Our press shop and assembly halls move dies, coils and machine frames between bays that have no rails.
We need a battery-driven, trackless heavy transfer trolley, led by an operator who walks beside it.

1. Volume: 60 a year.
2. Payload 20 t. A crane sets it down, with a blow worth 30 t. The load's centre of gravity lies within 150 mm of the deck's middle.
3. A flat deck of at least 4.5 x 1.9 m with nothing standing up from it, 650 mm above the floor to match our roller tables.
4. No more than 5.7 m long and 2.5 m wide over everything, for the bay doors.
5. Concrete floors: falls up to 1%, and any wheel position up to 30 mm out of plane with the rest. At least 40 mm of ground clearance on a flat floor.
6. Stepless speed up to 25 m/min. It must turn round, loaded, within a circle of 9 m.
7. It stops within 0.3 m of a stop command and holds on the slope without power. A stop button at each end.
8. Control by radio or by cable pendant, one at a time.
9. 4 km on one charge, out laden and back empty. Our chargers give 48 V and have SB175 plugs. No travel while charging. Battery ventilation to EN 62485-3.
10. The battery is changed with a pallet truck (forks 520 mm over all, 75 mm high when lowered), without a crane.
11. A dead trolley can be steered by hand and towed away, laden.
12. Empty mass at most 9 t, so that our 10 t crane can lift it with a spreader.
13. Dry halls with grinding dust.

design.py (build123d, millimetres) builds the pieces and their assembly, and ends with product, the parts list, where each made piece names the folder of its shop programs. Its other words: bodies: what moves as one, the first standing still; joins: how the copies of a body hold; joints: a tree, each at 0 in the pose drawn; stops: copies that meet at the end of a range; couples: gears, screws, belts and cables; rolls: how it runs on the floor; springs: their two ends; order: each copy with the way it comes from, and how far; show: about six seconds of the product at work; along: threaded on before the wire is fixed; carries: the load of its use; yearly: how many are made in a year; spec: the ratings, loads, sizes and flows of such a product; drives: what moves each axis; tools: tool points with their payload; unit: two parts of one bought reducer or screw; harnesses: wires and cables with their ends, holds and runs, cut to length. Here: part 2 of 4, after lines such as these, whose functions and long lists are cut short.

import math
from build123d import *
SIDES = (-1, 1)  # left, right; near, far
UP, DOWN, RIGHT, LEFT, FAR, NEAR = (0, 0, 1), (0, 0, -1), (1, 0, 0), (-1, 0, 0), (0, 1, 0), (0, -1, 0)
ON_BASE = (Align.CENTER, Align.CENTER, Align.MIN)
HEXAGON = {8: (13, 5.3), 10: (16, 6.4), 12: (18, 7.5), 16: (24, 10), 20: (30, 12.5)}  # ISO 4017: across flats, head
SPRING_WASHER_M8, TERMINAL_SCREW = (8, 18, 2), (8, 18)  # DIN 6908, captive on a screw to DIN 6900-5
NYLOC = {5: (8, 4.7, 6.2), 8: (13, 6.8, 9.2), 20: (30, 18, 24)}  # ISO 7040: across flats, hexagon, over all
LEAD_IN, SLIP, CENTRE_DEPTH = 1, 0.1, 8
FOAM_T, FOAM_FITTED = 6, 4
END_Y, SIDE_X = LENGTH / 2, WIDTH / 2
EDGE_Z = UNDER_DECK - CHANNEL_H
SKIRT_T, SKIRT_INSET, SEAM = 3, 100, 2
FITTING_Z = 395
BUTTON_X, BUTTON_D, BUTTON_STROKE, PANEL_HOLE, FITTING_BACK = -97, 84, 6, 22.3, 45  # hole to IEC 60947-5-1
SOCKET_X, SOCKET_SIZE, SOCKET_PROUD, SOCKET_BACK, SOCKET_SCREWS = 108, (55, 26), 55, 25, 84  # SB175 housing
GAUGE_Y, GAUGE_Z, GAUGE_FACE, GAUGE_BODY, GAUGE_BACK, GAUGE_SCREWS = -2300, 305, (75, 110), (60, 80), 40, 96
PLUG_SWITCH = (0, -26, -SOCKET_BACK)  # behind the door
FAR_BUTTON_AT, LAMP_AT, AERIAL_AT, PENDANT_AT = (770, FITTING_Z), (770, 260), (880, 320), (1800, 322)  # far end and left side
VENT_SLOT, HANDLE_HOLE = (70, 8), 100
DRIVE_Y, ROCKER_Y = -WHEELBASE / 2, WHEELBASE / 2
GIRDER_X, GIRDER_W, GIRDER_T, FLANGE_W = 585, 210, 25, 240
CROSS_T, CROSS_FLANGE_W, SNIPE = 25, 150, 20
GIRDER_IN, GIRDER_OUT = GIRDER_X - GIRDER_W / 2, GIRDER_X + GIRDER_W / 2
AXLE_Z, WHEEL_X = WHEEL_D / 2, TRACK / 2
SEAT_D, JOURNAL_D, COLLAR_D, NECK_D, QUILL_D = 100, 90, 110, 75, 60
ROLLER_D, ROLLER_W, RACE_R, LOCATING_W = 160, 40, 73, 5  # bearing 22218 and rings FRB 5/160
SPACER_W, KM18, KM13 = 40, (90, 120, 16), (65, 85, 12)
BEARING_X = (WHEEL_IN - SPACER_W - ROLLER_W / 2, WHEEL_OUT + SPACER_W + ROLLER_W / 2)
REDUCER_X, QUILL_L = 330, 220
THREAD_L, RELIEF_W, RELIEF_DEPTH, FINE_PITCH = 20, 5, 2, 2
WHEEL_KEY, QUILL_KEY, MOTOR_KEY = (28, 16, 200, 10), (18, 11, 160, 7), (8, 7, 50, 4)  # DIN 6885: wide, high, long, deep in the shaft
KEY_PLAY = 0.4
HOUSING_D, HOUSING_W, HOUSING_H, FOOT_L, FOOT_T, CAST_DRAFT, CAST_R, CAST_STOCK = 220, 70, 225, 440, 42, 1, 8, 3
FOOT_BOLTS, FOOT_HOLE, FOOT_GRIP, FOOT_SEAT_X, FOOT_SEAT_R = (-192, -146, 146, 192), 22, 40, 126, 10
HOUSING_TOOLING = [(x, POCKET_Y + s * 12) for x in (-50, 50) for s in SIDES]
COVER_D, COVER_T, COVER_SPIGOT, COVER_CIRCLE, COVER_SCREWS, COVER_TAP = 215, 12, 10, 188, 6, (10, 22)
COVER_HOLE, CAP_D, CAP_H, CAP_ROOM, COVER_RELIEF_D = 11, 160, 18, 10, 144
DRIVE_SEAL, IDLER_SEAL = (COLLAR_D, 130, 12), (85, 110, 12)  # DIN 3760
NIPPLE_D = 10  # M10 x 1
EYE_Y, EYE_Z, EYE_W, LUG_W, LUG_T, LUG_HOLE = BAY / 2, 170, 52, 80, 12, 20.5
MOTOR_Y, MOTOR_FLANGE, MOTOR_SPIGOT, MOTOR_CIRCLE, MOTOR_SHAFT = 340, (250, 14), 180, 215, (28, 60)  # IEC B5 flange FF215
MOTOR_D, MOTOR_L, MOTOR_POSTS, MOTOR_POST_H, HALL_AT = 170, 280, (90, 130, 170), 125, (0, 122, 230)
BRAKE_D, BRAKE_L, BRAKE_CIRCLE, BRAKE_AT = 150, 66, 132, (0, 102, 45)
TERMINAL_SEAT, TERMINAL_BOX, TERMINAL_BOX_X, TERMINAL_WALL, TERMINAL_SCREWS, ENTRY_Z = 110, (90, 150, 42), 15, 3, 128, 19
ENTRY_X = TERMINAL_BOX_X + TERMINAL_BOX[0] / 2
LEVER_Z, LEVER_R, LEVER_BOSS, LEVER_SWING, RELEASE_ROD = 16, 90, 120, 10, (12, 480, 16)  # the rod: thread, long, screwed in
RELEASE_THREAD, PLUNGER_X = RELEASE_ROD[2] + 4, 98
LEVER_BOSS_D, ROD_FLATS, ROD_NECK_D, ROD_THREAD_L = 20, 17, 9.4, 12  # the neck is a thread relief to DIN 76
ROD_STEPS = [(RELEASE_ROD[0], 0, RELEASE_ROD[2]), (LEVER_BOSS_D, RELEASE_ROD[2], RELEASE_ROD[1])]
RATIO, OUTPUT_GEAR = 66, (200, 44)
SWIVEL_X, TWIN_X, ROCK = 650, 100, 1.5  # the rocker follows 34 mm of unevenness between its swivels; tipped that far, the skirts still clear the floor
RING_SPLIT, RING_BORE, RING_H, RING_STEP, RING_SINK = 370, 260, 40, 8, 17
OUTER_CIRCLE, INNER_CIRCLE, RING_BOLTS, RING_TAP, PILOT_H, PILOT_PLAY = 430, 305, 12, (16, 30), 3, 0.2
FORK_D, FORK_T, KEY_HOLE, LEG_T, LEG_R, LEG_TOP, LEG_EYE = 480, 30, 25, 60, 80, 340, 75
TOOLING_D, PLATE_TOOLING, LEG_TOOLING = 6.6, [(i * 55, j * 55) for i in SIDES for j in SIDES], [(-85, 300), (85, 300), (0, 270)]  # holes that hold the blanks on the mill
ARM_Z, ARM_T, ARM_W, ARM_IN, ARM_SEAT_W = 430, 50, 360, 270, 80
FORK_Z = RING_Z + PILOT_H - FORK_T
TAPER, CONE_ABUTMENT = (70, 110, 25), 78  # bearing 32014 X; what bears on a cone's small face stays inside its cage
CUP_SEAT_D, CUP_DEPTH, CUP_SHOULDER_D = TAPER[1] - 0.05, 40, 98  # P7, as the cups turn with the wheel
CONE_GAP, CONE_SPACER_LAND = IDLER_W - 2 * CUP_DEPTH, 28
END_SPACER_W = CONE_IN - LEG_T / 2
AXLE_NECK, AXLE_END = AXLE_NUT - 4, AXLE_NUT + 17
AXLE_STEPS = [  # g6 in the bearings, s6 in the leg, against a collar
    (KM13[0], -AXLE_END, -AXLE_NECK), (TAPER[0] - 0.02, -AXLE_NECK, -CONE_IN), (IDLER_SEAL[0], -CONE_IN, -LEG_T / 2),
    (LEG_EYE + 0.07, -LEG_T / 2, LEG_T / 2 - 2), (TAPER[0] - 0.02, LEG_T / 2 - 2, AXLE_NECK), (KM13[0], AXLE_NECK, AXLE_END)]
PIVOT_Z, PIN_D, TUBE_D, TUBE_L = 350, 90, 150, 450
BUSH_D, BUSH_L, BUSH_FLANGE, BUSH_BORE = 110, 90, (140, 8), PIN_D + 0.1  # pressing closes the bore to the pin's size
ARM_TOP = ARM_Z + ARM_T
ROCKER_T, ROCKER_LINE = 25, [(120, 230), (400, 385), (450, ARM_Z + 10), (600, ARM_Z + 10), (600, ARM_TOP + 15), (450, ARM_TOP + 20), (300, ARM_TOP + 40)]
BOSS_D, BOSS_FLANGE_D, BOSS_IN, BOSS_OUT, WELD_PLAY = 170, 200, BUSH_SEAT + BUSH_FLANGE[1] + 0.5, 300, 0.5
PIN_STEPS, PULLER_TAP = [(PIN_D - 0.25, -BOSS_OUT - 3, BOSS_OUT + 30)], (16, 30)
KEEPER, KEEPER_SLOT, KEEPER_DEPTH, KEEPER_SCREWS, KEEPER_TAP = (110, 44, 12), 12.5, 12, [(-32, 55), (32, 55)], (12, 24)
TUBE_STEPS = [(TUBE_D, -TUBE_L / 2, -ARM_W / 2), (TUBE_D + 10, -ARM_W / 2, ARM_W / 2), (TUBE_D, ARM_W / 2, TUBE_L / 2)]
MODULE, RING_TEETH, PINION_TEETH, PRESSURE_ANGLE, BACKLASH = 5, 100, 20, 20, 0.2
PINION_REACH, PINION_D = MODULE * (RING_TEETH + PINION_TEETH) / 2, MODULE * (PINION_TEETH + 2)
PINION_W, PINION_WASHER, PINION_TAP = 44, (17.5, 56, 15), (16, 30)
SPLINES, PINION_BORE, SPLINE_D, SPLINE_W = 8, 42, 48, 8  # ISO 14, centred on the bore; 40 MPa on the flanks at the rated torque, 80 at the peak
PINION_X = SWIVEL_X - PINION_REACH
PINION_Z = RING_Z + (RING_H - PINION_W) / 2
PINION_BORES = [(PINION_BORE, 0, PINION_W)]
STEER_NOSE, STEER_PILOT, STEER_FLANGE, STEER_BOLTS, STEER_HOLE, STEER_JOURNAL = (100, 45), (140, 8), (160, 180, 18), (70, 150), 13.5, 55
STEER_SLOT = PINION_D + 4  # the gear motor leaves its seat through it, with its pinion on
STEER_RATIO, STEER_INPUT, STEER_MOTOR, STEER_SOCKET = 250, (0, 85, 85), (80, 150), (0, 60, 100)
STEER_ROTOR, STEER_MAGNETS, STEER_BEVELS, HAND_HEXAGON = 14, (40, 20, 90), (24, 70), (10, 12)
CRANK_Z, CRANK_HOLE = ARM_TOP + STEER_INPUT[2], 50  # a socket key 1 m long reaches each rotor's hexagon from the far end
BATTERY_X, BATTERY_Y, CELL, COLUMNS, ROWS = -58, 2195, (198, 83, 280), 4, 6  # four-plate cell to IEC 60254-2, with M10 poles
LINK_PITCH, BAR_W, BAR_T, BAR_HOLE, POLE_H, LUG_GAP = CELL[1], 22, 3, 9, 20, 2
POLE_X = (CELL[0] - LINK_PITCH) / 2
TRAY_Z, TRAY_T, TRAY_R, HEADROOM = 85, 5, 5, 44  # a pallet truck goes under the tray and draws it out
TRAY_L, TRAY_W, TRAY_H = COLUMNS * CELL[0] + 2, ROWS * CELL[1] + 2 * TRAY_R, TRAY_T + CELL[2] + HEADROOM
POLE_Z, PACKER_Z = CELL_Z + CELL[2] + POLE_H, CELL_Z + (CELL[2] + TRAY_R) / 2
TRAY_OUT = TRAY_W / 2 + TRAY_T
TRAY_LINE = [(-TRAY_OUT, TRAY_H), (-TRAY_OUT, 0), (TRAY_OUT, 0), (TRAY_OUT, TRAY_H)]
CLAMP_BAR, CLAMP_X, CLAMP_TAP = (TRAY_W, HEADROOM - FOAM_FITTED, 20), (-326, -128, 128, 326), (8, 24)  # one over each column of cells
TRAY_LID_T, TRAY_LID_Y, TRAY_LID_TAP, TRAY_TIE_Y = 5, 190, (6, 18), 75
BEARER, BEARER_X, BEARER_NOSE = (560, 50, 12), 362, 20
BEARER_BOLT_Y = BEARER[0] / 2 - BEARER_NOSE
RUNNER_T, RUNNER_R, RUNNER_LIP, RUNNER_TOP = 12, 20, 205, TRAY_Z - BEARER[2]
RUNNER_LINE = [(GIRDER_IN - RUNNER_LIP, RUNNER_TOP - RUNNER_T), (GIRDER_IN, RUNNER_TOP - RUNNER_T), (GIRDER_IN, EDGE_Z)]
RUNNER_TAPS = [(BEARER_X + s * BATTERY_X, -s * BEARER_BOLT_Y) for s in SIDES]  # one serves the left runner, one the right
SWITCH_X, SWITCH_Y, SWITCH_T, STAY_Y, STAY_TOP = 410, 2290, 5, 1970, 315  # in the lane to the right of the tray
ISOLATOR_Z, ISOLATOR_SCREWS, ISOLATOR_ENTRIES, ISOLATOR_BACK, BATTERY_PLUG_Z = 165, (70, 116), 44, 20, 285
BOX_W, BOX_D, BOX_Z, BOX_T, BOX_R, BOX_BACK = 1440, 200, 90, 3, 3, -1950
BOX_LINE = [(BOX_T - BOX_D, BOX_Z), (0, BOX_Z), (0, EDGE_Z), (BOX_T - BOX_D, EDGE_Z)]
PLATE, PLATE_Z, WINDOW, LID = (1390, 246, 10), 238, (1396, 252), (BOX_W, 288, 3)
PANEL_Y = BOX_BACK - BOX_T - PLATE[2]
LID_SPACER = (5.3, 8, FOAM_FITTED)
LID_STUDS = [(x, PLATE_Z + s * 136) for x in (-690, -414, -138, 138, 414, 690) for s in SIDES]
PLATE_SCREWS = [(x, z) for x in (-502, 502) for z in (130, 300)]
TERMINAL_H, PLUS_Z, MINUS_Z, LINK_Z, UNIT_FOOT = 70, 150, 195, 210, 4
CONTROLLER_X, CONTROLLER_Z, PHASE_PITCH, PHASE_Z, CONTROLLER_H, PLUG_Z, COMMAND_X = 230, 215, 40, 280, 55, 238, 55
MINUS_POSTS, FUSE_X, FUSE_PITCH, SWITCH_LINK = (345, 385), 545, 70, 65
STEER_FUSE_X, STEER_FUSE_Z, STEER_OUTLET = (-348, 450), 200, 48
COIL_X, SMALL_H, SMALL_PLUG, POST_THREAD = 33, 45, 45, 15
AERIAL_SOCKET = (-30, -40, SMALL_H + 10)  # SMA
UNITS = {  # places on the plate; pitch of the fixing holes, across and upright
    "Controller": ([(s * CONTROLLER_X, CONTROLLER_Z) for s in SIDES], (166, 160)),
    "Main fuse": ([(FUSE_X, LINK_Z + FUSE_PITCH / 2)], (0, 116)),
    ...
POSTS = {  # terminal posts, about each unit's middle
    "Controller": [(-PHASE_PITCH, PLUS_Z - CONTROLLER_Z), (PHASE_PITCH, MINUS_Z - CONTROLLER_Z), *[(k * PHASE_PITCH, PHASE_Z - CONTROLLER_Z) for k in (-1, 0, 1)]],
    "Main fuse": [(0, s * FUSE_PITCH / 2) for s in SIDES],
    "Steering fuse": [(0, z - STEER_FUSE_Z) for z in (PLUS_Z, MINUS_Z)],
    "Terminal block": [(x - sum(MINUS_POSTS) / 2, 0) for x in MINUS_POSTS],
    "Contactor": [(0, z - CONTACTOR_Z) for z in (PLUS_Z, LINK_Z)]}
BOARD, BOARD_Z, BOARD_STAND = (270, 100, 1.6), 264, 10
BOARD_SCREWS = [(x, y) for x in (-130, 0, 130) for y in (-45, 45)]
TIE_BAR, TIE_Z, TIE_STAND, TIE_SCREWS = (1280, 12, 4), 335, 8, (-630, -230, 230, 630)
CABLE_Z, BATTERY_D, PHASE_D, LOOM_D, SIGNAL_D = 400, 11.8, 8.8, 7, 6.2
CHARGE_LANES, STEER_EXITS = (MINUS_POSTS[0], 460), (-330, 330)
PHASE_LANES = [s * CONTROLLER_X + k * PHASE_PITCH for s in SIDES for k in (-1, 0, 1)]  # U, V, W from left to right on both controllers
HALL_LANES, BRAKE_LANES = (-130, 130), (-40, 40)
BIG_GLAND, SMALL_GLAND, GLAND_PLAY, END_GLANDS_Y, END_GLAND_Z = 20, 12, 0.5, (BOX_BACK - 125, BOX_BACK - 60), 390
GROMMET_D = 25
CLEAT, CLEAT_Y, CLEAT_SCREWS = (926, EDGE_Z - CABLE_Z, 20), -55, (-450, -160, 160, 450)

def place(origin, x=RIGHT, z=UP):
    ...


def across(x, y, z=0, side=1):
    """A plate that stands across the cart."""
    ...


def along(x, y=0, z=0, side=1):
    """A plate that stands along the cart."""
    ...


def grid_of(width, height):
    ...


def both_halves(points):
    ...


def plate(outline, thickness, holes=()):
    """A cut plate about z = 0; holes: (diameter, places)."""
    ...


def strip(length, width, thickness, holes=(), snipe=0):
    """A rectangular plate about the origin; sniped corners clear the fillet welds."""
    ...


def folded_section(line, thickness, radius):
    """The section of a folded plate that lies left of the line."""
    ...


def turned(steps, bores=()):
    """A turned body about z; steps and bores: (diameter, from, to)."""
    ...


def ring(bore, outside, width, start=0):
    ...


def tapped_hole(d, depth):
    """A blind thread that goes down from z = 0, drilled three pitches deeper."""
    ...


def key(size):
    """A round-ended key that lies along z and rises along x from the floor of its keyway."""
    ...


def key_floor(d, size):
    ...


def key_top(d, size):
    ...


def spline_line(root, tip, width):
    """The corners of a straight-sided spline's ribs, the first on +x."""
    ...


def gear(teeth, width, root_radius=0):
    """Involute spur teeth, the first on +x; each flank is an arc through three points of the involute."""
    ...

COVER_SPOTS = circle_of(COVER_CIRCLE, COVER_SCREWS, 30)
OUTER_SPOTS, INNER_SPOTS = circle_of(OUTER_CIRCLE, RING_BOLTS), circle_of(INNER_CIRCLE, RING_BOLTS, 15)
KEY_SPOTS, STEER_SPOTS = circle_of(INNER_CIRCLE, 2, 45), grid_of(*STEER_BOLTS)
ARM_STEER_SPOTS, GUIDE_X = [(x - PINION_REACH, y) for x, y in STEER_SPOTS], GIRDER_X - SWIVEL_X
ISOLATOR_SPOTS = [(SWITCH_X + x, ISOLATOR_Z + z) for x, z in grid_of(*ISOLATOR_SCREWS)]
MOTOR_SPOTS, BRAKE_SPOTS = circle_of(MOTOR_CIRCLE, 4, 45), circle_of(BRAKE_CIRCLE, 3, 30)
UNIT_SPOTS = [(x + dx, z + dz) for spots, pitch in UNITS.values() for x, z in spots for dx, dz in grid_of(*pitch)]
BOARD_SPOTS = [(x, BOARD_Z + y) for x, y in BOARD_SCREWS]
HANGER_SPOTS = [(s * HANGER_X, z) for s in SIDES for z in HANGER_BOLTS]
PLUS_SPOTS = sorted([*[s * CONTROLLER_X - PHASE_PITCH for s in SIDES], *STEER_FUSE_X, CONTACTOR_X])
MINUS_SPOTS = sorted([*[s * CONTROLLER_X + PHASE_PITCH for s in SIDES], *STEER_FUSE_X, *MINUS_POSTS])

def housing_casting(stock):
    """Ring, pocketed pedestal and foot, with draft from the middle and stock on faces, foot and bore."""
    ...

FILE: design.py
def make_bearing_housing():
    thread = tapped_hole(*COVER_TAP)
    with BuildPart() as part:
        add(housing_casting(CAST_STOCK))
        Box(FOOT_L, 2 * HOUSING_H, HOUSING_W, mode=Mode.INTERSECT)
        Hole(ROLLER_D / 2)
        chamfer(part.edges().filter_by(GeomType.CIRCLE).filter_by(lambda e: abs(e.radius - ROLLER_D / 2) < 0.01), LEAD_IN)
        with Locations(*[place((0, 0, s * HOUSING_W / 2), z=(0, 0, s)) for s in SIDES]), Locations(*COVER_SPOTS):
            add(thread, mode=Mode.SUBTRACT)
        with BuildSketch(), Locations(*[(s * FOOT_L / 2, HOUSING_H - FOOT_GRIP - FOOT_SEAT_R) for s in SIDES]):
            SlotCenterToCenter(FOOT_L - 2 * FOOT_SEAT_X, 2 * FOOT_SEAT_R)
        extrude(amount=HOUSING_W, both=True, mode=Mode.SUBTRACT)
        with Locations(*[across(x, HOUSING_H - FOOT_GRIP) for x in FOOT_BOLTS]):
            Hole(FOOT_HOLE / 2, FOOT_GRIP)
        with Locations(*HOUSING_TOOLING):
            Hole(TOOLING_D / 2)
        with Locations(along(HOUSING_D / 2)):  # way for the grease
            Hole(NIPPLE_D / 2, (HOUSING_D - ROLLER_D) / 2 + 2)
    return part.part


COVER_STEPS = [(ROLLER_D - 0.08, -COVER_SPIGOT, 0), (COVER_D, 0, COVER_T)]
SEAL_BORES = [(COVER_RELIEF_D, -COVER_SPIGOT, -5), (COLLAR_D + 4, -5, 0), (DRIVE_SEAL[1], 0, COVER_T)]
CAP_STEPS = [*COVER_STEPS, (CAP_D, COVER_T, CAP_H)]


def make_seal_cover():
    """Like the blind cover, it is bedded on flange sealant."""
    with BuildPart() as part:
        add(turned(COVER_STEPS, SEAL_BORES))
        with Locations(*COVER_SPOTS):
            Hole(COVER_HOLE / 2)
    return part.part


def make_blind_cover():
    with BuildPart() as part:
        add(turned(CAP_STEPS))
        add(ring(0, COVER_RELIEF_D, COVER_SPIGOT + CAP_ROOM, -COVER_SPIGOT), mode=Mode.SUBTRACT)
        chamfer(part.edges().group_by(Axis.Z)[0].sort_by(SortBy.RADIUS)[0], LEAD_IN)
        with Locations(*COVER_SPOTS):
            Hole(COVER_HOLE / 2)
    return part.part


# ======== Swivels and rocker

def make_fork_plate():
    """With a wheel off, a key reaches each ring bolt through its two large holes."""
    with BuildPart() as part:
        Cylinder(FORK_D / 2, FORK_T - PILOT_H, align=ON_BASE)
        Cylinder((RING_SPLIT - PILOT_PLAY) / 2, FORK_T, align=ON_BASE)
        for d, spots in ((TOOLING_D, PLATE_TOOLING), (17.5, OUTER_SPOTS), (KEY_HOLE, KEY_SPOTS)):
            with Locations(*spots):
                Hole(d / 2)
    return part.part


def make_fork_leg():
    """One leg between the twin wheels, with the axle's eye on the swivel's axis."""
    eye = Vector(0, AXLE_Z)
    front, back = Vector(-LEG_TOP / 2, FORK_Z), Vector(LEG_TOP / 2, FORK_Z)
    touch = [eye + ((p - eye).normalized() * LEG_R).rotate(Axis.Z, s * math.degrees(math.acos(LEG_R / (p - eye).length))) for p, s in ((front, 1), (back, -1))]
    with BuildPart() as part:
        with BuildSketch():
            with BuildLine():
                Polyline(touch[1], back, front, touch[0])
                ThreePointArc(touch[0], eye - Vector(0, LEG_R), touch[1])
            make_face()
            with Locations(eye):
                Circle(LEG_EYE / 2, mode=Mode.SUBTRACT)
            with Locations(*LEG_TOOLING):
                Circle(TOOLING_D / 2, mode=Mode.SUBTRACT)
        extrude(amount=LEG_T / 2, both=True)
    return part.part


def make_idler_axle():
    """Pressed into the leg; a wheel slides onto each end."""
    with BuildPart() as part:
        add(turned(AXLE_STEPS))
        for z in (-AXLE_NECK - RELIEF_W, AXLE_NECK):
            add(ring(KM13[0] - 2 * RELIEF_DEPTH, TAPER[0], RELIEF_W, z), mode=Mode.SUBTRACT)
    return part.part


CONE_SPACER_STEPS = [(CONE_ABUTMENT, -CONE_GAP / 2, -CONE_SPACER_LAND / 2), (CUP_SHOULDER_D - 2, -CONE_SPACER_LAND / 2, CONE_SPACER_LAND / 2),
                     (CONE_ABUTMENT, CONE_SPACER_LAND / 2, CONE_GAP / 2)]
CONE_SPACER_BORES = [(TAPER[0] + SLIP, -CONE_GAP / 2, CONE_GAP / 2)]


def make_cone_spacer():
    """Faced to suit its pair of bearings, for 0.05 of end play. Its land, 8.5 from each cone, keeps it within 1 mm of the hub's axis until the axle picks it up."""
    return turned(CONE_SPACER_STEPS, CONE_SPACER_BORES)


def make_end_spacer():
    return turned([(IDLER_SEAL[0], -END_SPACER_W / 2, END_SPACER_W / 2)], [(TAPER[0] + SLIP, -END_SPACER_W / 2, END_SPACER_W / 2)])


def arm_blank(seat_d):
    """The steering gear's seat wraps 250 degrees of its pilot, and opens toward the middle of the cart."""
    with BuildPart() as part:
        with BuildSketch():
            Circle(ARM_W / 2)
            Rectangle(SWIVEL_X - ARM_IN, ARM_W, align=(Align.MAX, Align.CENTER))
            with Locations((-PINION_REACH, 0)):
                Circle(seat_d / 2, mode=Mode.SUBTRACT)
                Rectangle(ARM_W, STEER_SLOT, align=(Align.MAX, Align.CENTER), mode=Mode.SUBTRACT)
        extrude(amount=-ARM_T)
    return part.part


def make_rocker_arm():
    """About the swivel's axis; it is fitted with the ring's seat and pilot downward."""
    with BuildPart() as part:
        add(arm_blank(STEER_PILOT[0]))
        add(ring(RING_BORE - PILOT_PLAY, RING_BORE - PILOT_PLAY + 2 * ARM_SEAT_W, PILOT_H, -PILOT_H), mode=Mode.SUBTRACT)
        for x, y in INNER_SPOTS:
            add(Pos(x, y, -PILOT_H) * tapped_hole(*RING_TAP), mode=Mode.SUBTRACT)
        add(place((GUIDE_X, 0, -ARM_T), z=DOWN) * tapped_hole(*RING_TAP), mode=Mode.SUBTRACT)
        for d, spots in ((STEER_HOLE, ARM_STEER_SPOTS), (TOOLING_D, PLATE_TOOLING)):
            with Locations(*spots):
                Hole(d / 2)
    return part.part


PINION_SPLINE = spline_line(PINION_BORE - 1, SPLINE_D + 2 * KEY_PLAY, SPLINE_W)


def make_steering_pinion():
    with BuildPart() as part:
        add(gear(PINION_TEETH, PINION_W, MODULE / 2))
        add(turned([(PINION_D + SLIP, 0, PINION_W)], PINION_BORES), mode=Mode.INTERSECT)
        with BuildSketch():
            Polygon(*PINION_SPLINE, align=None)
        extrude(amount=PINION_W, mode=Mode.SUBTRACT)
    return part.part


def make_pinion_washer():
    """Bridges the spline, and clamps the pinion against the shaft's shoulder; its bolt gets 150 N m and threadlocker."""
    return ring(*PINION_WASHER)


def make_rocker_web():
    return plate(both_halves(ROCKER_LINE), ROCKER_T, [(TUBE_D + WELD_PLAY, [(0, PIVOT_Z)])])


TUBE_BORES = [(BUSH_D, -TUBE_L / 2, BUSH_L + 2 - TUBE_L / 2), (100, BUSH_L + 2 - TUBE_L / 2, TUBE_L / 2 - BUSH_L - 2), (BUSH_D, TUBE_L / 2 - BUSH_L - 2, TUBE_L / 2)]
BUSH_STEPS = [(BUSH_D + 0.09, -BUSH_L, 0), (BUSH_FLANGE[0], 0, BUSH_FLANGE[1])]


def make_rocker_tube():
    with BuildPart() as part:
        add(turned(TUBE_STEPS, TUBE_BORES))
        with Locations(along(TUBE_STEPS[1][0] / 2)):  # the room between the bushes holds their grease
            Hole(NIPPLE_D / 2, TUBE_D / 4)
    return part.part


def make_pivot_bush():
    return turned(BUSH_STEPS, [(BUSH_BORE, -BUSH_L, BUSH_FLANGE[1])])


def make_pivot_pin():
    with BuildPart() as part:
        add(turned(PIN_STEPS))
        add(Pos(0, 0, PIN_STEPS[0][2]) * tapped_hole(*PULLER_TAP), mode=Mode.SUBTRACT)
        with Locations((0, PIN_D / 2 - KEEPER_DEPTH, BOSS_OUT + KEEPER[2] / 2)):
            Box(PIN_D, PIN_D, KEEPER_SLOT, align=(Align.CENTER, Align.MIN, Align.CENTER), mode=Mode.SUBTRACT)
    return part.part


def make_keeper_plate():
    with BuildPart() as part:
        with BuildSketch():
            with Locations((0, PIN_D / 2 - KEEPER_DEPTH + 0.2)):
                RectangleRounded(*KEEPER[:2], 5, align=(Align.CENTER, Align.MIN))
            with Locations(*KEEPER_SCREWS):
                Circle(13.5 / 2, mode=Mode.SUBTRACT)
        extrude(amount=KEEPER[2])
    return part.part


# ======== Battery tray

def make_tray_runner():
    """Hangs from a girder, and carries one end of the tray on its lip."""
    with BuildPart() as part:
        extrude(folded_section(RUNNER_LINE, RUNNER_T, RUNNER_R), amount=BEARER[0] / 2, both=True)
        with Locations(*[across(x, RUNNER_TOP, z) for x, z in RUNNER_TAPS]):
            Hole(12 / 2, RUNNER_T)
    return part.part


def lane_plate(thickness, holes):
    """Stands in the right runner; its free edge guides the tray."""
    wall = GIRDER_IN - RUNNER_T
    edge = 2 * SWITCH_X - wall
    return plate([(edge, RUNNER_TOP), (wall - SNIPE, RUNNER_TOP), (wall, RUNNER_TOP + SNIPE), (wall, STAY_TOP), (edge, STAY_TOP)], thickness, holes)


def make_runner_stay():
    return lane_plate(CROSS_T, [(GROMMET_D, [(SWITCH_X, z) for z in (BATTERY_PLUG_Z, ISOLATOR_Z)])])


def make_switch_plate():
    holes = [(5, ISOLATOR_SPOTS), (28, [(SWITCH_X + s * ISOLATOR_ENTRIES / 2, ISOLATOR_Z) for s in SIDES]),
             (5.5, [(SWITCH_X + s * SOCKET_SCREWS / 2, BATTERY_PLUG_Z) for s in SIDES])]
    with BuildPart() as part:
        add(lane_plate(SWITCH_T, holes))
        with BuildSketch(), Locations((SWITCH_X, BATTERY_PLUG_Z)):
            RectangleRounded(SOCKET_SIZE[0] + 1, SOCKET_SIZE[1] + 1, 1.5)
        extrude(amount=SWITCH_T, both=True, mode=Mode.SUBTRACT)
    return part.part


def make_battery_tray():
    with BuildPart() as part:
        extrude(folded_section(TRAY_LINE, TRAY_T, TRAY_R), amount=TRAY_L / 2, both=True)
        with Locations(*[along(0, TRAY_H - CLAMP_BAR[1] / 2, x) for x in CLAMP_X]):
            Hole(9 / 2)
    return part.part


def make_tray_end():
    """With two lifting holes, two for the leads' glands and two for a cable tie."""
    lead_z = POLE_Z + LUG_GAP - TRAY_Z - TRAY_H / 2
    return strip(2 * TRAY_OUT, TRAY_H, TRAY_T, [(30, [(s * 120, TRAY_H / 2 - 30) for s in SIDES]), (8, [(TRAY_TIE_Y, lead_z + s * 10) for s in SIDES]),
                                                (BIG_GLAND + GLAND_PLAY, [(s * (ROWS - 1) * CELL[1] / 2, lead_z) for s in SIDES])])


def make_tray_bearer():
    """A skid under the tray; its nose is bolted to the runner, just behind the door."""
    return strip(*BEARER, [(13.5, [(BEARER_BOLT_Y, 0)])])


def make_tray_lid():
    with BuildPart() as part:
        with BuildSketch():
            RectangleRounded(TRAY_L + 2 * TRAY_T, 2 * TRAY_OUT, 5)
            with Locations(*[(x, s * TRAY_LID_Y) for x in CLAMP_X for s in SIDES]):
                Circle(7 / 2, mode=Mode.SUBTRACT)
            with GridLocations(185, 120, 5, 4):  # gas leaves from each room between the bars
                SlotOverall(*VENT_SLOT, rotation=90, mode=Mode.SUBTRACT)
        extrude(amount=TRAY_LID_T)
    return part.part


def make_cell_packer():
    """Fills the gap that the tray's bends leave beside the cells."""
    return strip(TRAY_L - 1, CELL[2] - TRAY_R, TRAY_R)


def make_clamp_bar():
    """Of insulating plastic, between the poles and the vents; it holds the cells down and carries the lid."""
    with BuildPart() as part:
        add(strip(*CLAMP_BAR))
        for s in SIDES:
            add(along(s * TRAY_W / 2, side=s) * tapped_hole(*CLAMP_TAP), mode=Mode.SUBTRACT)
            add(across(s * TRAY_LID_Y, CLAMP_BAR[1] / 2, side=-1) * tapped_hole(*TRAY_LID_TAP), mode=Mode.SUBTRACT)
    return part.part


def make_clamp_pad():
    """Takes up the differences in the cells' heights."""
    return strip(TRAY_W - 2, CLAMP_BAR[2], FOAM_T)


def copper_bar(spots):
    with BuildPart() as part:
        with BuildSketch():
            with Locations(((spots[0] + spots[-1]) / 2, 0)):
                SlotCenterToCenter(spots[-1] - spots[0], BAR_W)
            with Locations(*[(x, 0) for x in spots]):
                Circle(BAR_HOLE / 2, mode=Mode.SUBTRACT)
        extrude(amount=BAR_T)
    return part.part


# ======== Control box and cable cleats

def make_switch_link():
    return copper_bar([-SWITCH_LINK / 2, SWITCH_LINK / 2])


def make_plus_bar():
    return copper_bar(PLUS_SPOTS)


def make_minus_bar():
    return copper_bar(MINUS_SPOTS)


def make_box_shell():
    """Bottom, back and top in one; its length lies along z."""
    with BuildPart() as part:
        extrude(folded_section(BOX_LINE, BOX_T, BOX_R), amount=BOX_W / 2 - BOX_T, both=True)
        for d, spots in ((BIG_GLAND + GLAND_PLAY, [(x, CABLE_Z) for x in (*STEER_EXITS, *PHASE_LANES)]), (11, HANGER_SPOTS), (6.6, PLATE_SCREWS),
                         (SMALL_GLAND + GLAND_PLAY, [(x, CABLE_Z) for x in (*HALL_LANES, *BRAKE_LANES)])):
            with Locations(*[along(0, height, x) for x, height in spots]):
                Hole(d / 2, BOX_T)
    return part.part


def make_box_end():
    return plate(BOX_LINE, BOX_T, [(d + GLAND_PLAY, [(y - BOX_BACK, z) for y in END_GLANDS_Y]) for d, z in ((BIG_GLAND, END_GLAND_Z), (SMALL_GLAND, TIE_Z))])


def make_box_front():
    holes = [(BIG_GLAND + GLAND_PLAY, [(x, CABLE_Z) for x in CHARGE_LANES]), (5, LID_STUDS),
             (SMALL_GLAND + GLAND_PLAY, [(BUTTON_X, CABLE_Z)])]
    with BuildPart() as part:
        add(plate(both_halves([(BOX_W / 2, BOX_Z), (BOX_W / 2, EDGE_Z)]), BOX_T, holes))
        with BuildSketch(), Locations((0, PLATE_Z)):
            RectangleRounded(*WINDOW, 5)
        extrude(amount=BOX_T, both=True, mode=Mode.SUBTRACT)
    return part.part


def make_box_lid():
    """Once off its studs, it is laid flat and drawn out under the skirt."""
    with BuildPart() as part:
        with BuildSketch():
            with Locations((0, PLATE_Z)):
                RectangleRounded(*LID[:2], 5)
            with Locations(*LID_STUDS):
                Circle(5.8 / 2, mode=Mode.SUBTRACT)
        extrude(amount=LID[2])
    return part.part


def make_lid_gasket():
    """Closed-cell foam; spacers on the studs limit its squeeze to a third."""
    with BuildPart() as part:
        with BuildSketch():
            with Locations((0, PLATE_Z)):
                RectangleRounded(*LID[:2], 5)
                RectangleRounded(*WINDOW, 5, mode=Mode.SUBTRACT)
            with Locations(*LID_STUDS):
                Circle(LID_SPACER[1] / 2, mode=Mode.SUBTRACT)
        extrude(amount=FOAM_T)
    return part.part


PLATE_TAPS = [(5, UNIT_SPOTS), (6, PLATE_SCREWS), (4, [(x, TIE_Z) for x in TIE_SCREWS]), (3, BOARD_SPOTS)]


def make_mounting_plate():
    """It carries the switchgear and spreads the controllers' heat into the box's back."""
    return plate(both_halves([(PLATE[0] / 2, PLATE_Z + s * PLATE[1] / 2) for s in SIDES]), PLATE[2], [*PLATE_TAPS, (11, HANGER_SPOTS)])


def make_tie_bar():
    return strip(*TIE_BAR, [(4.5, [(x, 0) for x in TIE_SCREWS])])


def make_control_board():
    with BuildPart() as part:
        Box(*BOARD, align=ON_BASE)
        with Locations(*BOARD_SCREWS):
            Hole(3.2 / 2)
    return part.part


def make_cable_cleat():
    """One half; two close round the cables, which lie on y = 0."""
    with BuildPart() as part:
        with BuildSketch():
            Rectangle(*CLEAT[:2], align=(Align.CENTER, Align.MIN))
            for d, lanes in ((PHASE_D, PHASE_LANES), (SIGNAL_D, HALL_LANES + BRAKE_LANES)):
                with Locations(*[(x, 0) for x in lanes]):
                    Circle(d / 2, mode=Mode.SUBTRACT)
        extrude(amount=CLEAT[2] / 2, both=True)
        with Locations(*[across(x, 0) for x in CLEAT_SCREWS]):
            Hole(9 / 2, CLEAT[1])
    return part.part


# ======== Standard parts

def hex_bolt(d, length):
    flats, head = HEXAGON[d]
    with BuildPart() as part:
        with BuildSketch():
            RegularPolygon(flats / 2, 6, major_radius=False)
        extrude(amount=head)
        add(ring(0, d, length, -length))
    return part.part


def make_terminal_screw():
    """Its conical spring washer, pressed flat on z = 0, keeps the contact force as the copper settles; tightened with 10 N m."""
    with BuildPart() as part:
        add(ring(*SPRING_WASHER_M8))
        add(Pos(0, 0, SPRING_WASHER_M8[2]) * hex_bolt(*TERMINAL_SCREW))
    return part.part


def cap_screw(d, length, head_d, head_h, dome=0):
    with BuildPart() as part:
        Cylinder(head_d / 2, head_h, align=ON_BASE)
        if dome:
            fillet(part.edges().sort_by(Axis.Z)[-1], dome)
        with BuildSketch(Plane.XY.offset(head_h)):
            RegularPolygon(0.3 * d if dome else 0.4 * d, 6, major_radius=False)
        extrude(amount=-head_h / 2, mode=Mode.SUBTRACT)
        add(ring(0, d, length, -length))
    return part.part


def hex_nut(d, flats, height):
    with BuildPart() as part:
        with BuildSketch():
            RegularPolygon(flats / 2, 6, major_radius=False)
            Circle(d / 2, mode=Mode.SUBTRACT)
        extrude(amount=height)
    return part.part


def nyloc_nut(d):
    flats, hexagon, height = NYLOC[d]
    with BuildPart() as part:
        add(hex_nut(d, flats, hexagon))
        add(ring(d, 0.94 * flats, height - hexagon, hexagon))
    return part.part


def locknut(d, outside, width):
    with BuildPart() as part:
        add(ring(d, outside, width))
        with PolarLocations(outside / 2, 4):
            Box(7, 9, width, align=ON_BASE, mode=Mode.SUBTRACT)
    return part.part


def lip_seal(bore, outside, width):
    """Its open side, toward which the lip points, lies on z = 0."""
    with BuildPart() as part:
        add(ring(bore, outside, width))
        add(ring(bore + 5, outside - 5, width - 3), mode=Mode.SUBTRACT)
    return part.part


def race(*section):
    """A bearing ring from its section (diameter, z)."""
    with BuildPart() as part:
        with BuildSketch(Plane.XZ):
            Polygon(*[(d / 2, z) for d, z in section], align=None)
        revolve(axis=Axis.Z)
    return part.part

def make_roller_inner():
    """The inner ring, with its two rows of rollers as bands"""
    with BuildPart() as part:
        add(ring(JOURNAL_D, 112, ROLLER_W, -ROLLER_W / 2))
        for z in (-17, 2):
            add(ring(112, ROLLER_D, 15, z))
        Sphere(RACE_R - 0.04, mode=Mode.INTERSECT)
    return part.part


def make_roller_outer():
    with BuildPart() as part:
        Cylinder(ROLLER_D / 2, ROLLER_W)
        Sphere(RACE_R, mode=Mode.SUBTRACT)
    return part.part


def make_taper_cone():
    """With its rollers and their cage, which stands out past the small face, as one band"""
    bore, _, width = TAPER
    return race((bore, 0), (83, 0), (83, -2.5), (92, -2.5), (93.9, 0), (103.9, 19), (88, 19), (88, width), (bore, width))


def make_taper_cup():
    return race((94, 0), (TAPER[1], 0), (TAPER[1], 19), (104, 19))


def make_slewing_outer():
    with BuildPart() as part:
        add(gear(RING_TEETH, RING_H))
        Hole(RING_SPLIT / 2)
        add(ring(RING_SPLIT, RING_SPLIT + 14.1, 16.1, 14.95), mode=Mode.SUBTRACT)
        with Locations(*OUTER_SPOTS):
            Hole(16 / 2)
    return part.part


def make_slewing_inner():
    """With the row of balls as a band"""
    with BuildPart() as part:
        add(ring(RING_BORE, RING_SPLIT - 2, RING_H, RING_STEP))
        add(ring(RING_SPLIT - 2, RING_SPLIT + 14, 16, 15))
        with Locations(*[place((x, y, RING_STEP), z=DOWN) for x, y in INNER_SPOTS]):
            CounterBoreHole(17.5 / 2, 26 / 2, RING_SINK)
    return part.part


def make_grease_nipple():
    with BuildPart() as part:
        add(hex_nut(2, 11, 4))
        add(ring(2, NIPPLE_D, 6, -6))
        add(race((2, 4), (5, 4), (5, 7), (6.5, 8.5), (4.5, 11), (2, 11)))
    return part.part


def gland(thread, cable):
    """Drawn as closed on its cable."""
    with BuildPart() as part:
        add(hex_nut(cable, thread + 4, 4))
        add(race((cable, 4), (thread + 3, 4), (thread + 3, 16), (thread - 2, 20), (cable, 20)))
        add(ring(cable + 1, thread, 9, -9))
    return part.part


def grommet(cable):
    with BuildPart() as part:
        add(ring(cable, GROMMET_D + 5, CROSS_T + 6, -CROSS_T / 2 - 3))
        add(ring(GROMMET_D, GROMMET_D + 5, CROSS_T, -CROSS_T / 2), mode=Mode.SUBTRACT)
    return part.part


def make_board_spacer():
    with BuildPart() as part:
        add(hex_nut(3, 5.5, BOARD_STAND))
        add(ring(0, 3, 9, -6))
    return part.part


# ======== Gear motors

def make_reducer_case():
    """About the hollow shaft, which lies along x; the motor flange faces +y."""
    with BuildPart() as part:
        with BuildSketch(Plane.YZ):
            Circle(120)
            Rectangle(250, 240, align=(Align.MIN, Align.CENTER))
        extrude(amount=95, both=True)
        fillet(part.edges().filter_by(lambda e: abs(e.center().X) > 90 or e.center().Y > 240), 12)
        Cylinder(75, QUILL_L - 6, rotation=(0, 90, 0))
        with Locations((0, 150, 0)):  # covers of the bevel wheel's bearings
            Cylinder(50, 202, rotation=(0, 90, 0))
        with Locations((0, 110, 120)):  # inspection cover and breather
            Box(130, 130, 6, align=ON_BASE)
            Cylinder(10, 24, align=ON_BASE)
        with BuildSketch(Plane.YZ):  # torque arm
            SlotCenterPoint((EYE_Y - 40, EYE_Z - 40), (EYE_Y, EYE_Z), 70)
            with Locations((EYE_Y, EYE_Z)):
                Circle(22, mode=Mode.SUBTRACT)
        extrude(amount=EYE_W / 2 - 3, both=True)
        face = place((0, MOTOR_Y, 0), LEFT, FAR)
        add(face * ring(0, 160, MOTOR_Y - 250, 250 - MOTOR_Y))
        add(face * ring(0, MOTOR_FLANGE[0], 20, -20))
        add(face * ring(0, MOTOR_SPIGOT, 5, -5), mode=Mode.SUBTRACT)
        add(face * ring(0, 45.1, MOTOR_Y, -MOTOR_Y), mode=Mode.SUBTRACT)
        add(face * ring(0, 85.2, 40.2, -70.1), mode=Mode.SUBTRACT)
        Cylinder(OUTPUT_GEAR[0] / 2 + 4, OUTPUT_GEAR[1] + 8, rotation=(0, 90, 0), mode=Mode.SUBTRACT)
        with Locations(face), Locations(*MOTOR_SPOTS):
            Hole(12 / 2, 20)
        Cylinder(85.1 / 2, QUILL_L, rotation=(0, 90, 0), mode=Mode.SUBTRACT)
    return part.part


def make_reducer_output():
    with BuildPart() as part:
        add(turned([(85, -QUILL_L / 2, QUILL_L / 2)], [(QUILL_D, -QUILL_L / 2, QUILL_L / 2)]))
        add(ring(80, *OUTPUT_GEAR, -OUTPUT_GEAR[1] / 2))
        Box(key_top(QUILL_D, QUILL_KEY), QUILL_KEY[0], QUILL_L, align=(Align.MIN, Align.CENTER, Align.CENTER), mode=Mode.SUBTRACT)
    return part.part


def make_reducer_input():
    d, length = MOTOR_SHAFT
    with BuildPart() as part:
        add(turned([(45, OUTPUT_GEAR[0] / 2 + 0.3 - MOTOR_Y, -70), (85, -70, -30), (45, -30, -6)]))
        Hole(d / 2, length + 2)
        Box(key_top(d, MOTOR_KEY), MOTOR_KEY[0], length + 2, align=(Align.MIN, Align.CENTER, Align.MAX), mode=Mode.SUBTRACT)
    return part.part


def terminal(height, d=8):
    """A tapped post whose face lies on z = 0."""
    with BuildPart() as part:
        add(ring(0, 20, height, -height))
        Hole(d / 2, POST_THREAD)
    return part.part


def make_motor_stator():
    """From its flange along +z, with the terminal block toward +y."""
    post = terminal(18)
    with BuildPart() as part:
        with BuildSketch():
            Circle(MOTOR_FLANGE[0] / 2)
            with Locations(*MOTOR_SPOTS):
                Circle(13.5 / 2, mode=Mode.SUBTRACT)
        extrude(amount=MOTOR_FLANGE[1])
        add(ring(0, MOTOR_SPIGOT - 0.04, 4, -4))
        Cylinder(MOTOR_D / 2, MOTOR_L, align=ON_BASE)
        with BuildSketch(Plane.XY.offset(45)):  # cooling fins
            for middle in (0, 180, 270):
                with PolarLocations(MOTOR_D / 2 + 5, 5, middle - 24, 60):
                    Rectangle(16, 4)
        extrude(amount=MOTOR_L - 70)
        with Locations((0, TERMINAL_SEAT, 150)):
            Box(60, 36, 200, align=(Align.CENTER, Align.MAX, Align.CENTER))
        with Locations(*[across(0, TERMINAL_SEAT, MOTOR_POSTS[1] + s * TERMINAL_SCREWS / 2) for s in SIDES]):
            Hole(5 / 2, 14)
        with Locations(*[across(0, MOTOR_POST_H, z, -1) for z in MOTOR_POSTS]):
            add(post)
        add(across(*HALL_AT) * ring(0, 12, 14))  # M12 socket for the Hall sensors
        with Locations(*[(x, y, MOTOR_L) for x, y in BRAKE_SPOTS]):
            Hole(6 / 2, 18)
        add(ring(0, 101, 180, 50), mode=Mode.SUBTRACT)
        Hole(30.1 / 2)
    return part.part


def make_terminal_box():
    """Comes with the motor; it stands over the posts either way round, with three tapped cable entries toward +x."""
    length, width, height = TERMINAL_BOX
    with BuildPart() as part:
        with BuildSketch(), Locations((TERMINAL_BOX_X, 0)):
            RectangleRounded(length, width, 6)
        extrude(amount=height)
        with BuildSketch(Plane.XY.offset(TERMINAL_WALL)):
            with Locations((TERMINAL_BOX_X - TERMINAL_WALL, 0)):
                RectangleRounded(length - 4 * TERMINAL_WALL, width - 4 * TERMINAL_WALL, 4)
            with GridLocations(0, TERMINAL_SCREWS, 1, 2):
                Circle(7, mode=Mode.SUBTRACT)
        extrude(amount=height, mode=Mode.SUBTRACT)
        with GridLocations(0, TERMINAL_SCREWS, 1, 2):
            Hole(5.5 / 2)
        with GridLocations(0, PHASE_PITCH, 1, 3):
            Hole(21 / 2)
        with Locations(*[along(ENTRY_X, k * PHASE_PITCH, ENTRY_Z) for k in (-1, 0, 1)]):
            Hole(BIG_GLAND / 2, 10)
    return part.part


def make_terminal_lid():
    with BuildPart() as part:
        with BuildSketch():
            with Locations((TERMINAL_BOX_X, 0)):
                RectangleRounded(*TERMINAL_BOX[:2], 6)
            with GridLocations(0, TERMINAL_SCREWS, 1, 2):
                Circle(5.5 / 2, mode=Mode.SUBTRACT)
        extrude(amount=TERMINAL_WALL)
    return part.part


def make_motor_rotor():
    d, length = MOTOR_SHAFT
    with BuildPart() as part:
        add(turned([(d - 0.01, -length, -4), (30, -4, 52), (100, 52, 228), (30, 228, MOTOR_L), (d - 0.01, MOTOR_L, MOTOR_L + length)]))
        for z in (-length / 2 - 2, MOTOR_L + length / 2 - 2):
            add(Pos(key_floor(d, MOTOR_KEY), 0, z) * key(MOTOR_KEY))
    return part.part


def make_brake_body():
    with BuildPart() as part:
        add(turned([(BRAKE_D, 0, 32), (BRAKE_D - 4, 32, 34), (BRAKE_D, 34, BRAKE_L)]))
        with Locations((0, BRAKE_D / 2, BRAKE_AT[2])):
            Box(40, 30, 30)
        add(across(*BRAKE_AT) * ring(0, 12, 14))  # M12 socket for the coil
        for s in SIDES:  # trunnions of the hand release
            add(across(0, s * (LEVER_R + 8), LEVER_Z, s) * ring(0, 8, LEVER_R + 10 - BRAKE_D / 2))
        add(ring(0, 117, 10.3, 8), mode=Mode.SUBTRACT)
        Hole(46 / 2)
        with Locations(*BRAKE_SPOTS):
            Hole(6.6 / 2)
    return part.part


def make_brake_disc():
    d = MOTOR_SHAFT[0]
    with BuildPart() as part:
        add(ring(d, 44, 30, 4))
        add(ring(d, 115, 10, 8.15))
        Box(key_top(d, MOTOR_KEY), MOTOR_KEY[0], 34, align=(Align.MIN, Align.CENTER, Align.MIN), mode=Mode.SUBTRACT)
    return part.part


def make_brake_lever():
    """The brake's hand release: a stirrup that draws the armature back, and latches there."""
    with BuildPart() as part:
        add(ring(2 * LEVER_R, 2 * LEVER_R + 12, 16, -8))
        split(bisect_by=Plane.YZ.offset(-10))
        add(along(LEVER_R + 2) * ring(0, LEVER_BOSS_D, LEVER_BOSS - LEVER_R - 2))
        with Locations(across(0, 0)):
            Hole(8.1 / 2)
        with Locations(along(LEVER_BOSS)):
            Hole(RELEASE_ROD[0] / 2, RELEASE_THREAD)
    return part.part


def make_brake_switch():
    """Comes on the brake, wired to pins 2 and 4 of its socket. Only a lever that is home holds it closed; it lies in the stop chain."""
    with BuildPart() as part:
        with BuildSketch(Plane.XY.offset(20)):
            Rectangle(PLUNGER_X + 8, 20, align=(Align.MIN, Align.CENTER))
            Circle(BRAKE_D / 2, mode=Mode.SUBTRACT)
        extrude(amount=28)
        add(Pos(PLUNGER_X, 0) * ring(0, 6, 10, 10))
    return part.part


def make_release_rod():
    """Leads the hand release out under the girder, to behind the side skirt; its shoulder is tightened on the lever's boss with 25 N m and threadlocker."""
    d, length, shoulder = RELEASE_ROD
    with BuildPart() as part:
        with BuildSketch():
            RegularPolygon(ROD_FLATS / 2, 6, major_radius=False)
        extrude(amount=length)
        add(turned(ROD_STEPS), mode=Mode.INTERSECT)
        add(ring(ROD_NECK_D, d, shoulder - ROD_THREAD_L, ROD_THREAD_L), mode=Mode.SUBTRACT)
    return part.part


def make_steering_gear():
    """Planetary stages under a bevel head; its flange lies on z = 0, tapped for bolts from below, and its nose carries the output bearings."""
    (_, reach, axis), inlet = STEER_INPUT, across(*STEER_INPUT)
    with BuildPart() as part:
        with BuildSketch():
            RectangleRounded(*STEER_FLANGE[:2], 14)
            with Locations(*STEER_SPOTS):
                Circle(12 / 2, mode=Mode.SUBTRACT)
        extrude(amount=STEER_FLANGE[2])
        add(turned([(STEER_NOSE[0], -STEER_NOSE[1], -STEER_PILOT[1]), (STEER_PILOT[0] - SLIP, -STEER_PILOT[1], 0), (142, 0, 75), (120, 75, 130)]))
        add(inlet * ring(0, 88, 50))
        add(ring(0, STEER_JOURNAL + SLIP, STEER_NOSE[1] + axis, -STEER_NOSE[1]), mode=Mode.SUBTRACT)
        add(ring(0, 110.2, 30.2, 9.9), mode=Mode.SUBTRACT)
        add(ring(0, STEER_BEVELS[1] + 10, 50, axis - 25), mode=Mode.SUBTRACT)
        add(inlet * ring(0, STEER_BEVELS[0] + 2, reach), mode=Mode.SUBTRACT)
    return part.part


def make_steering_shaft():
    """Splined for the pinion, whose underside lies on z = 0; the stages from its planet carrier up to the bevel wheel are one body"""
    carrier, mesh = ARM_TOP + 10 - PINION_Z, CRANK_Z - STEER_BEVELS[0] / 2 - 0.3 - PINION_Z
    with BuildPart() as part:
        add(turned([(PINION_BORE - 0.02, 2, PINION_W), (STEER_JOURNAL, PINION_W, carrier), (110, carrier, carrier + 30),
                    (24, carrier + 30, mesh - 8), (STEER_BEVELS[1], mesh - 8, mesh)]))
        with BuildSketch(Plane.XY.offset(2 + LEAD_IN)):
            Polygon(*spline_line(PINION_BORE - 1, SPLINE_D, SPLINE_W - 0.04), align=None)
        extrude(amount=PINION_W - 2 - LEAD_IN)
        add(place((0, 0, 2), z=DOWN) * tapped_hole(*PINION_TAP), mode=Mode.SUBTRACT)
    return part.part


def make_steering_motor():
    (side, length), (d, start, end) = STEER_MOTOR, STEER_MAGNETS
    with BuildPart() as part:
        Box(side, side, length, align=ON_BASE)
        chamfer(part.edges().filter_by(Axis.Z), 8)
        add(across(*STEER_SOCKET) * ring(0, 23, 22))  # M23 socket for power and bus
        add(ring(0, d + 1, end - start + 2 * SLIP, start - SLIP), mode=Mode.SUBTRACT)
        Hole((STEER_ROTOR + SLIP) / 2)
    return part.part


def make_steering_rotor():
    """With the bevel pinion, and a hexagon on its tail: without power, 1.3 N m there turns a laden swivel, one degree in 3.5 turns."""
    length, (flats, proud), (d, start, end) = STEER_MOTOR[1], HAND_HEXAGON, STEER_MAGNETS
    bevel = STEER_BEVELS[1] / 2 - STEER_INPUT[1]
    with BuildPart() as part:
        add(turned([(STEER_BEVELS[0], bevel - 14, bevel), (STEER_ROTOR, bevel, start), (d, start, end), (STEER_ROTOR, end, length)]))
        with BuildSketch(Plane.XY.offset(length)):
            RegularPolygon(flats / 2, 6, major_radius=False)
        extrude(amount=proud)
    return part.part


# ======== Fittings in the doors and skirt; z = 0 is the panel's outer face

def make_stop_body():
    with BuildPart() as part:
        add(turned([(22, -FITTING_BACK, 0), (60, 0, 22)]))
        add(ring(0, 16.1, 18, 4), mode=Mode.SUBTRACT)
        add(ring(0, 24.1, 4 + BUTTON_STROKE, 4), mode=Mode.SUBTRACT)
    return part.part


def make_stop_head():
    """A palm mushroom that latches when struck."""
    with BuildPart() as part:
        add(ring(0, BUTTON_D, 36, 30))
        fillet(part.edges().sort_by(Axis.Z)[-1], 28)
        add(ring(0, 16, 20, 10))
        add(ring(0, 24, 4, 4 + BUTTON_STROKE))
    return part.part


def make_warning_lamp():
    """On the far end"""
    with BuildPart() as part:
        add(ring(0, 64, 22, 14))
        fillet(part.edges().sort_by(Axis.Z)[-1], 18)
        add(turned([(22, -FITTING_BACK, 0), (70, 0, 14)]))
    return part.part


def make_aerial():
    """Outside the steel on the far end, whose door is its ground plane"""
    return race((0, -14), (22, -14), (22, 0), (44, 0), (44, 8), (36, 58), (28, 64), (0, 64))


def make_pendant_socket():
    """With its screwed cap, whose bridge feeds the radio receiver; on the left side"""
    return turned([(22, -FITTING_BACK, 0), (36, 0, 4), (28, 4, 22)])


def make_battery_socket():
    width, height = SOCKET_SIZE
    with BuildPart() as part:
        with BuildSketch(Plane.XY.offset(-SOCKET_BACK)):
            RectangleRounded(width, height, 2)
        extrude(amount=SOCKET_BACK + SOCKET_PROUD)
        with BuildSketch(Plane.XY.offset(-SKIRT_T)):
            RectangleRounded(SOCKET_SCREWS + 16, height + 12, 4)
            with GridLocations(SOCKET_SCREWS, 0, 2, 1):
                Circle(5 / 2, mode=Mode.SUBTRACT)
        extrude(amount=-10)
        with BuildSketch(Plane.XY.offset(SOCKET_PROUD)), GridLocations(width / 2 - 1, 0, 2, 1):
            Rectangle(width / 2 - 3, height - 5)
        extrude(amount=-30, mode=Mode.SUBTRACT)
    return part.part


def make_charge_socket():
    """The charger's plug opens a switch under the housing, which lies in the stop chain."""
    with BuildPart() as part:
        add(make_battery_socket())
        with Locations(PLUG_SWITCH):
            Box(30, 28, SOCKET_BACK - SKIRT_T, align=ON_BASE)
    return part.part


def make_battery_gauge():
    """Charge display above, key switch below."""
    with BuildPart() as part:
        with BuildSketch():
            RectangleRounded(*GAUGE_FACE, 6)
        extrude(amount=12)
        with BuildSketch():
            RectangleRounded(*GAUGE_BODY, 2)
        extrude(amount=-GAUGE_BACK)
        with Locations((0, 20, 12)):
            Box(52, 32, 3, mode=Mode.SUBTRACT)
        with Locations((0, -24, 12)):
            Cylinder(13, 6)
            Box(2, 10, 6, mode=Mode.SUBTRACT)
        with GridLocations(0, GAUGE_SCREWS, 1, 2):
            Hole(5 / 2, 10)
        add(place((0, 0, -GAUGE_BACK), z=DOWN) * header(2), mode=Mode.SUBTRACT)
    return part.part


# ======== Cells and switchgear

def make_cell():
    post = terminal(POLE_H, 10)
    with BuildPart() as part:
        Box(*CELL, align=ON_BASE)
        chamfer(part.edges().filter_by(Axis.Z), 3)
        add(ring(0, 30, 14, CELL[2]))  # vent plug
        with Locations(*[(s * POLE_X, 0, CELL[2] + POLE_H) for s in SIDES]):
            add(post)
    return part.part


def make_cell_connector(body=14):
    """A flexible cable between two eyes, all moulded in rubber; the pole screws' heads seal the eyes."""
    with BuildPart() as part:
        with Locations((0, 0, 5)):
            Cylinder(body / 2, LINK_PITCH - 24, rotation=(0, 90, 0))
        with GridLocations(LINK_PITCH, 0, 2, 1):
            Cylinder(15, 10, align=ON_BASE)
        with Locations((0, 0, 10)), GridLocations(LINK_PITCH, 0, 2, 1):
            CounterBoreHole(10.5 / 2, 20.4 / 2, 10 - LUG_GAP)
    return part.part


def make_battery_fuse():
    """Takes the place of the connector next to the plus pole."""
    return make_cell_connector(body=22)


def header(columns):
    """The mouth of a two-row Mini-Fit header, going down from z = 0."""
    with BuildPart() as part:
        Box(4.2 * columns + 2, 10.4, 10, align=(Align.CENTER, Align.CENTER, Align.MAX))
    return part.part


def switchgear(name, width, height, depth, headers=()):
    """A case on a screwed foot, with its terminal posts and its headers (x, y, columns)."""
    pitch, post = UNITS[name][1], terminal(TERMINAL_H - depth + 2)
    with BuildPart() as part:
        with BuildSketch():
            RectangleRounded(max(width, pitch[0] + 14), max(height, pitch[1] + 14), 4)
            with Locations(*grid_of(*pitch)):
                Circle(5.5 / 2, mode=Mode.SUBTRACT)
        extrude(amount=UNIT_FOOT)
        with BuildSketch():
            RectangleRounded(width, height, 4)
        extrude(amount=depth)
        for x, y in POSTS.get(name, ()):
            add(Pos(x, y, TERMINAL_H) * post)
        for x, y, columns in headers:
            add(Pos(x, y, depth) * header(columns), mode=Mode.SUBTRACT)
    return part.part


def make_controller():
    return switchgear("Controller", 150, 164, CONTROLLER_H, [(0, PLUG_Z - CONTROLLER_Z, 3), (COMMAND_X, PLUG_Z - CONTROLLER_Z, 4)])


def make_main_fuse():
    with BuildPart() as part:
        add(switchgear("Main fuse", 34, 100, CONTROLLER_H))
        Box(22, 34, TERMINAL_H - 3, align=ON_BASE)
    return part.part


def make_isolator():
    """Enclosed, with its cable entries behind; its handle stands in the opening of the battery's door."""
    reach = END_Y - SWITCH_Y
    with BuildPart() as part:
        with BuildSketch():
            RectangleRounded(90, ISOLATOR_SCREWS[1] + 14, 4)
            with GridLocations(*ISOLATOR_SCREWS, 2, 2):
                Circle(5.5 / 2, mode=Mode.SUBTRACT)
        extrude(amount=UNIT_FOOT)
        with BuildSketch():
            RectangleRounded(90, 96, 4)
        extrude(amount=130)
        add(turned([(24, 130, reach - 20), (70, reach - 20, reach - 12)]))
        with BuildSketch(Plane.XY.offset(reach - 12)):
            SlotOverall(66, 16, rotation=90)
        extrude(amount=26)
        with GridLocations(ISOLATOR_ENTRIES, 0, 2, 1):
            Cylinder(12, ISOLATOR_BACK, align=(Align.CENTER, Align.CENTER, Align.MAX))
    return part.part


def make_steering_fuse():
    with BuildPart() as part:
        add(switchgear("Steering fuse", 40, 130, CONTROLLER_H))
        with Locations((0, STEER_OUTLET, CONTROLLER_H)):  # mouth for a pair of Powerpoles
            Box(15.9, 7.9, 18, mode=Mode.SUBTRACT)
    return part.part


def make_precharge_resistor():
    return switchgear("Precharge resistor", 48, 28, SMALL_H, [(0, 0, 1)])


def make_contactor():
    return switchgear("Contactor", 90, 92, CONTROLLER_H, [(COIL_X, 0, 2)])


def make_terminal_block():
    return switchgear("Terminal block", 66, 30, CONTROLLER_H)


def make_control_fuse():
    return switchgear("Control fuse", 48, 24, SMALL_H, [(0, 0, 1)])


def make_receiver():
    with BuildPart() as part:
        add(switchgear("Receiver", 104, 134, SMALL_H, [(0, SMALL_PLUG, 6)]))
        add(Pos(AERIAL_SOCKET) * ring(0, 6.35, 10, -10))
    return part.part


def make_converter():
    with BuildPart() as part:
        add(switchgear("Converter", 94, 134, SMALL_H, [(0, SMALL_PLUG, 2)]))
        with Locations((0, -22, SMALL_H)), GridLocations(12, 0, 7, 1):  # cooling slots
            Box(6, 90, 20, mode=Mode.SUBTRACT)
    return part.part


# ======== Places

FLIP = Rot(180, 0, 0)
ENDS = [Rot(0, 0, a) for a in (0, 180)]
AXLES = [place((0, DRIVE_Y, AXLE_Z), UP, (s, 0, 0)) for s in SIDES]  # z runs outward
MOTORS = [place((s * REDUCER_X, DRIVE_Y + MOTOR_Y, AXLE_Z), LEFT, FAR) for s in SIDES]
BRAKES = [motor * Pos(0, 0, MOTOR_L) for motor in MOTORS]
LEVERS = [brake * Pos(0, 0, LEVER_Z) * end for brake, end in zip(BRAKES, ENDS)]  # x runs outward
TERMINAL_BOXES = [motor * across(0, TERMINAL_SEAT, MOTOR_POSTS[1], -1) * end for motor, end in zip(MOTORS, ENDS)]  # x runs inward
EYES = [along(s * REDUCER_X, DRIVE_Y + EYE_Y, AXLE_Z + EYE_Z, -s) for s in SIDES]
COVERS = [[axle * place((0, 0, x + s * HOUSING_W / 2), FAR, (0, 0, s)) for x in BEARING_X for s in SIDES] for axle in AXLES]
# In each housing the seal on the spacer points its lip outward, and lets spent grease out.
DRIVE_SEALS = [spot * Pos(0, 0, DRIVE_SEAL[2]) * FLIP if outward else spot for side in COVERS for spot, outward in zip(side, (True, False, True))]
HOUSINGS = [along(s * x, DRIVE_Y, AXLE_Z, -1) for s in SIDES for x in BEARING_X]
SWIVELS = [Pos(s * SWIVEL_X, ROCKER_Y, 0) for s in SIDES]
SPRINGS = [Pos(s * GIRDER_X, ROCKER_Y, ARM_TOP) for s in SIDES]
STEER_GEARS = [Pos(s * PINION_X, ROCKER_Y, ARM_TOP) for s in SIDES]
STEER_MOTORS = [spot * place(STEER_INPUT, (0, 0, -s), FAR) for spot, s in zip(STEER_GEARS, SIDES)]  # tails toward the far end, sockets inward
PINIONS = [spot * Pos(0, 0, PINION_Z - ARM_TOP) * Rot(0, 0, 180 / PINION_TEETH) for spot in STEER_GEARS]
IDLER_AXLES = [swivel * along(0, 0, AXLE_Z) for swivel in SWIVELS]
IDLERS = [axle * Pos(0, 0, s * TWIN_X) for axle in IDLER_AXLES for s in SIDES]
FACES = [FLIP, Location()]  # toward -z and +z
PIVOT = across(0, ROCKER_Y, PIVOT_Z, -1)
PIVOT_ENDS = [across(0, ROCKER_Y, PIVOT_Z, -s) for s in SIDES]
DOORS = [across(0, e * (END_Y + SKIRT_T / 2), side=s) for e in SIDES for s in SIDES]
SKIRTS = [along(s * (SIDE_X + SKIRT_T / 2), side=e) for s in SIDES for e in SIDES]
DOOR_FACE, TAIL_FACE = across(0, -END_Y - SKIRT_T), across(0, END_Y + SKIRT_T, side=-1)
BUTTONS = [DOOR_FACE * Pos(BUTTON_X, FITTING_Z), TAIL_FACE * Pos(*FAR_BUTTON_AT)]
LAMP, AERIAL = TAIL_FACE * Pos(*LAMP_AT), TAIL_FACE * Pos(*AERIAL_AT)
PENDANT = along(-SIDE_X - SKIRT_T, side=-1) * Pos(*PENDANT_AT)
SOCKET = DOOR_FACE * Pos(SOCKET_X, FITTING_Z)
GAUGE = along(SIDE_X + SKIRT_T, GAUGE_Y, GAUGE_Z)
PANEL = across(0, PANEL_Y)
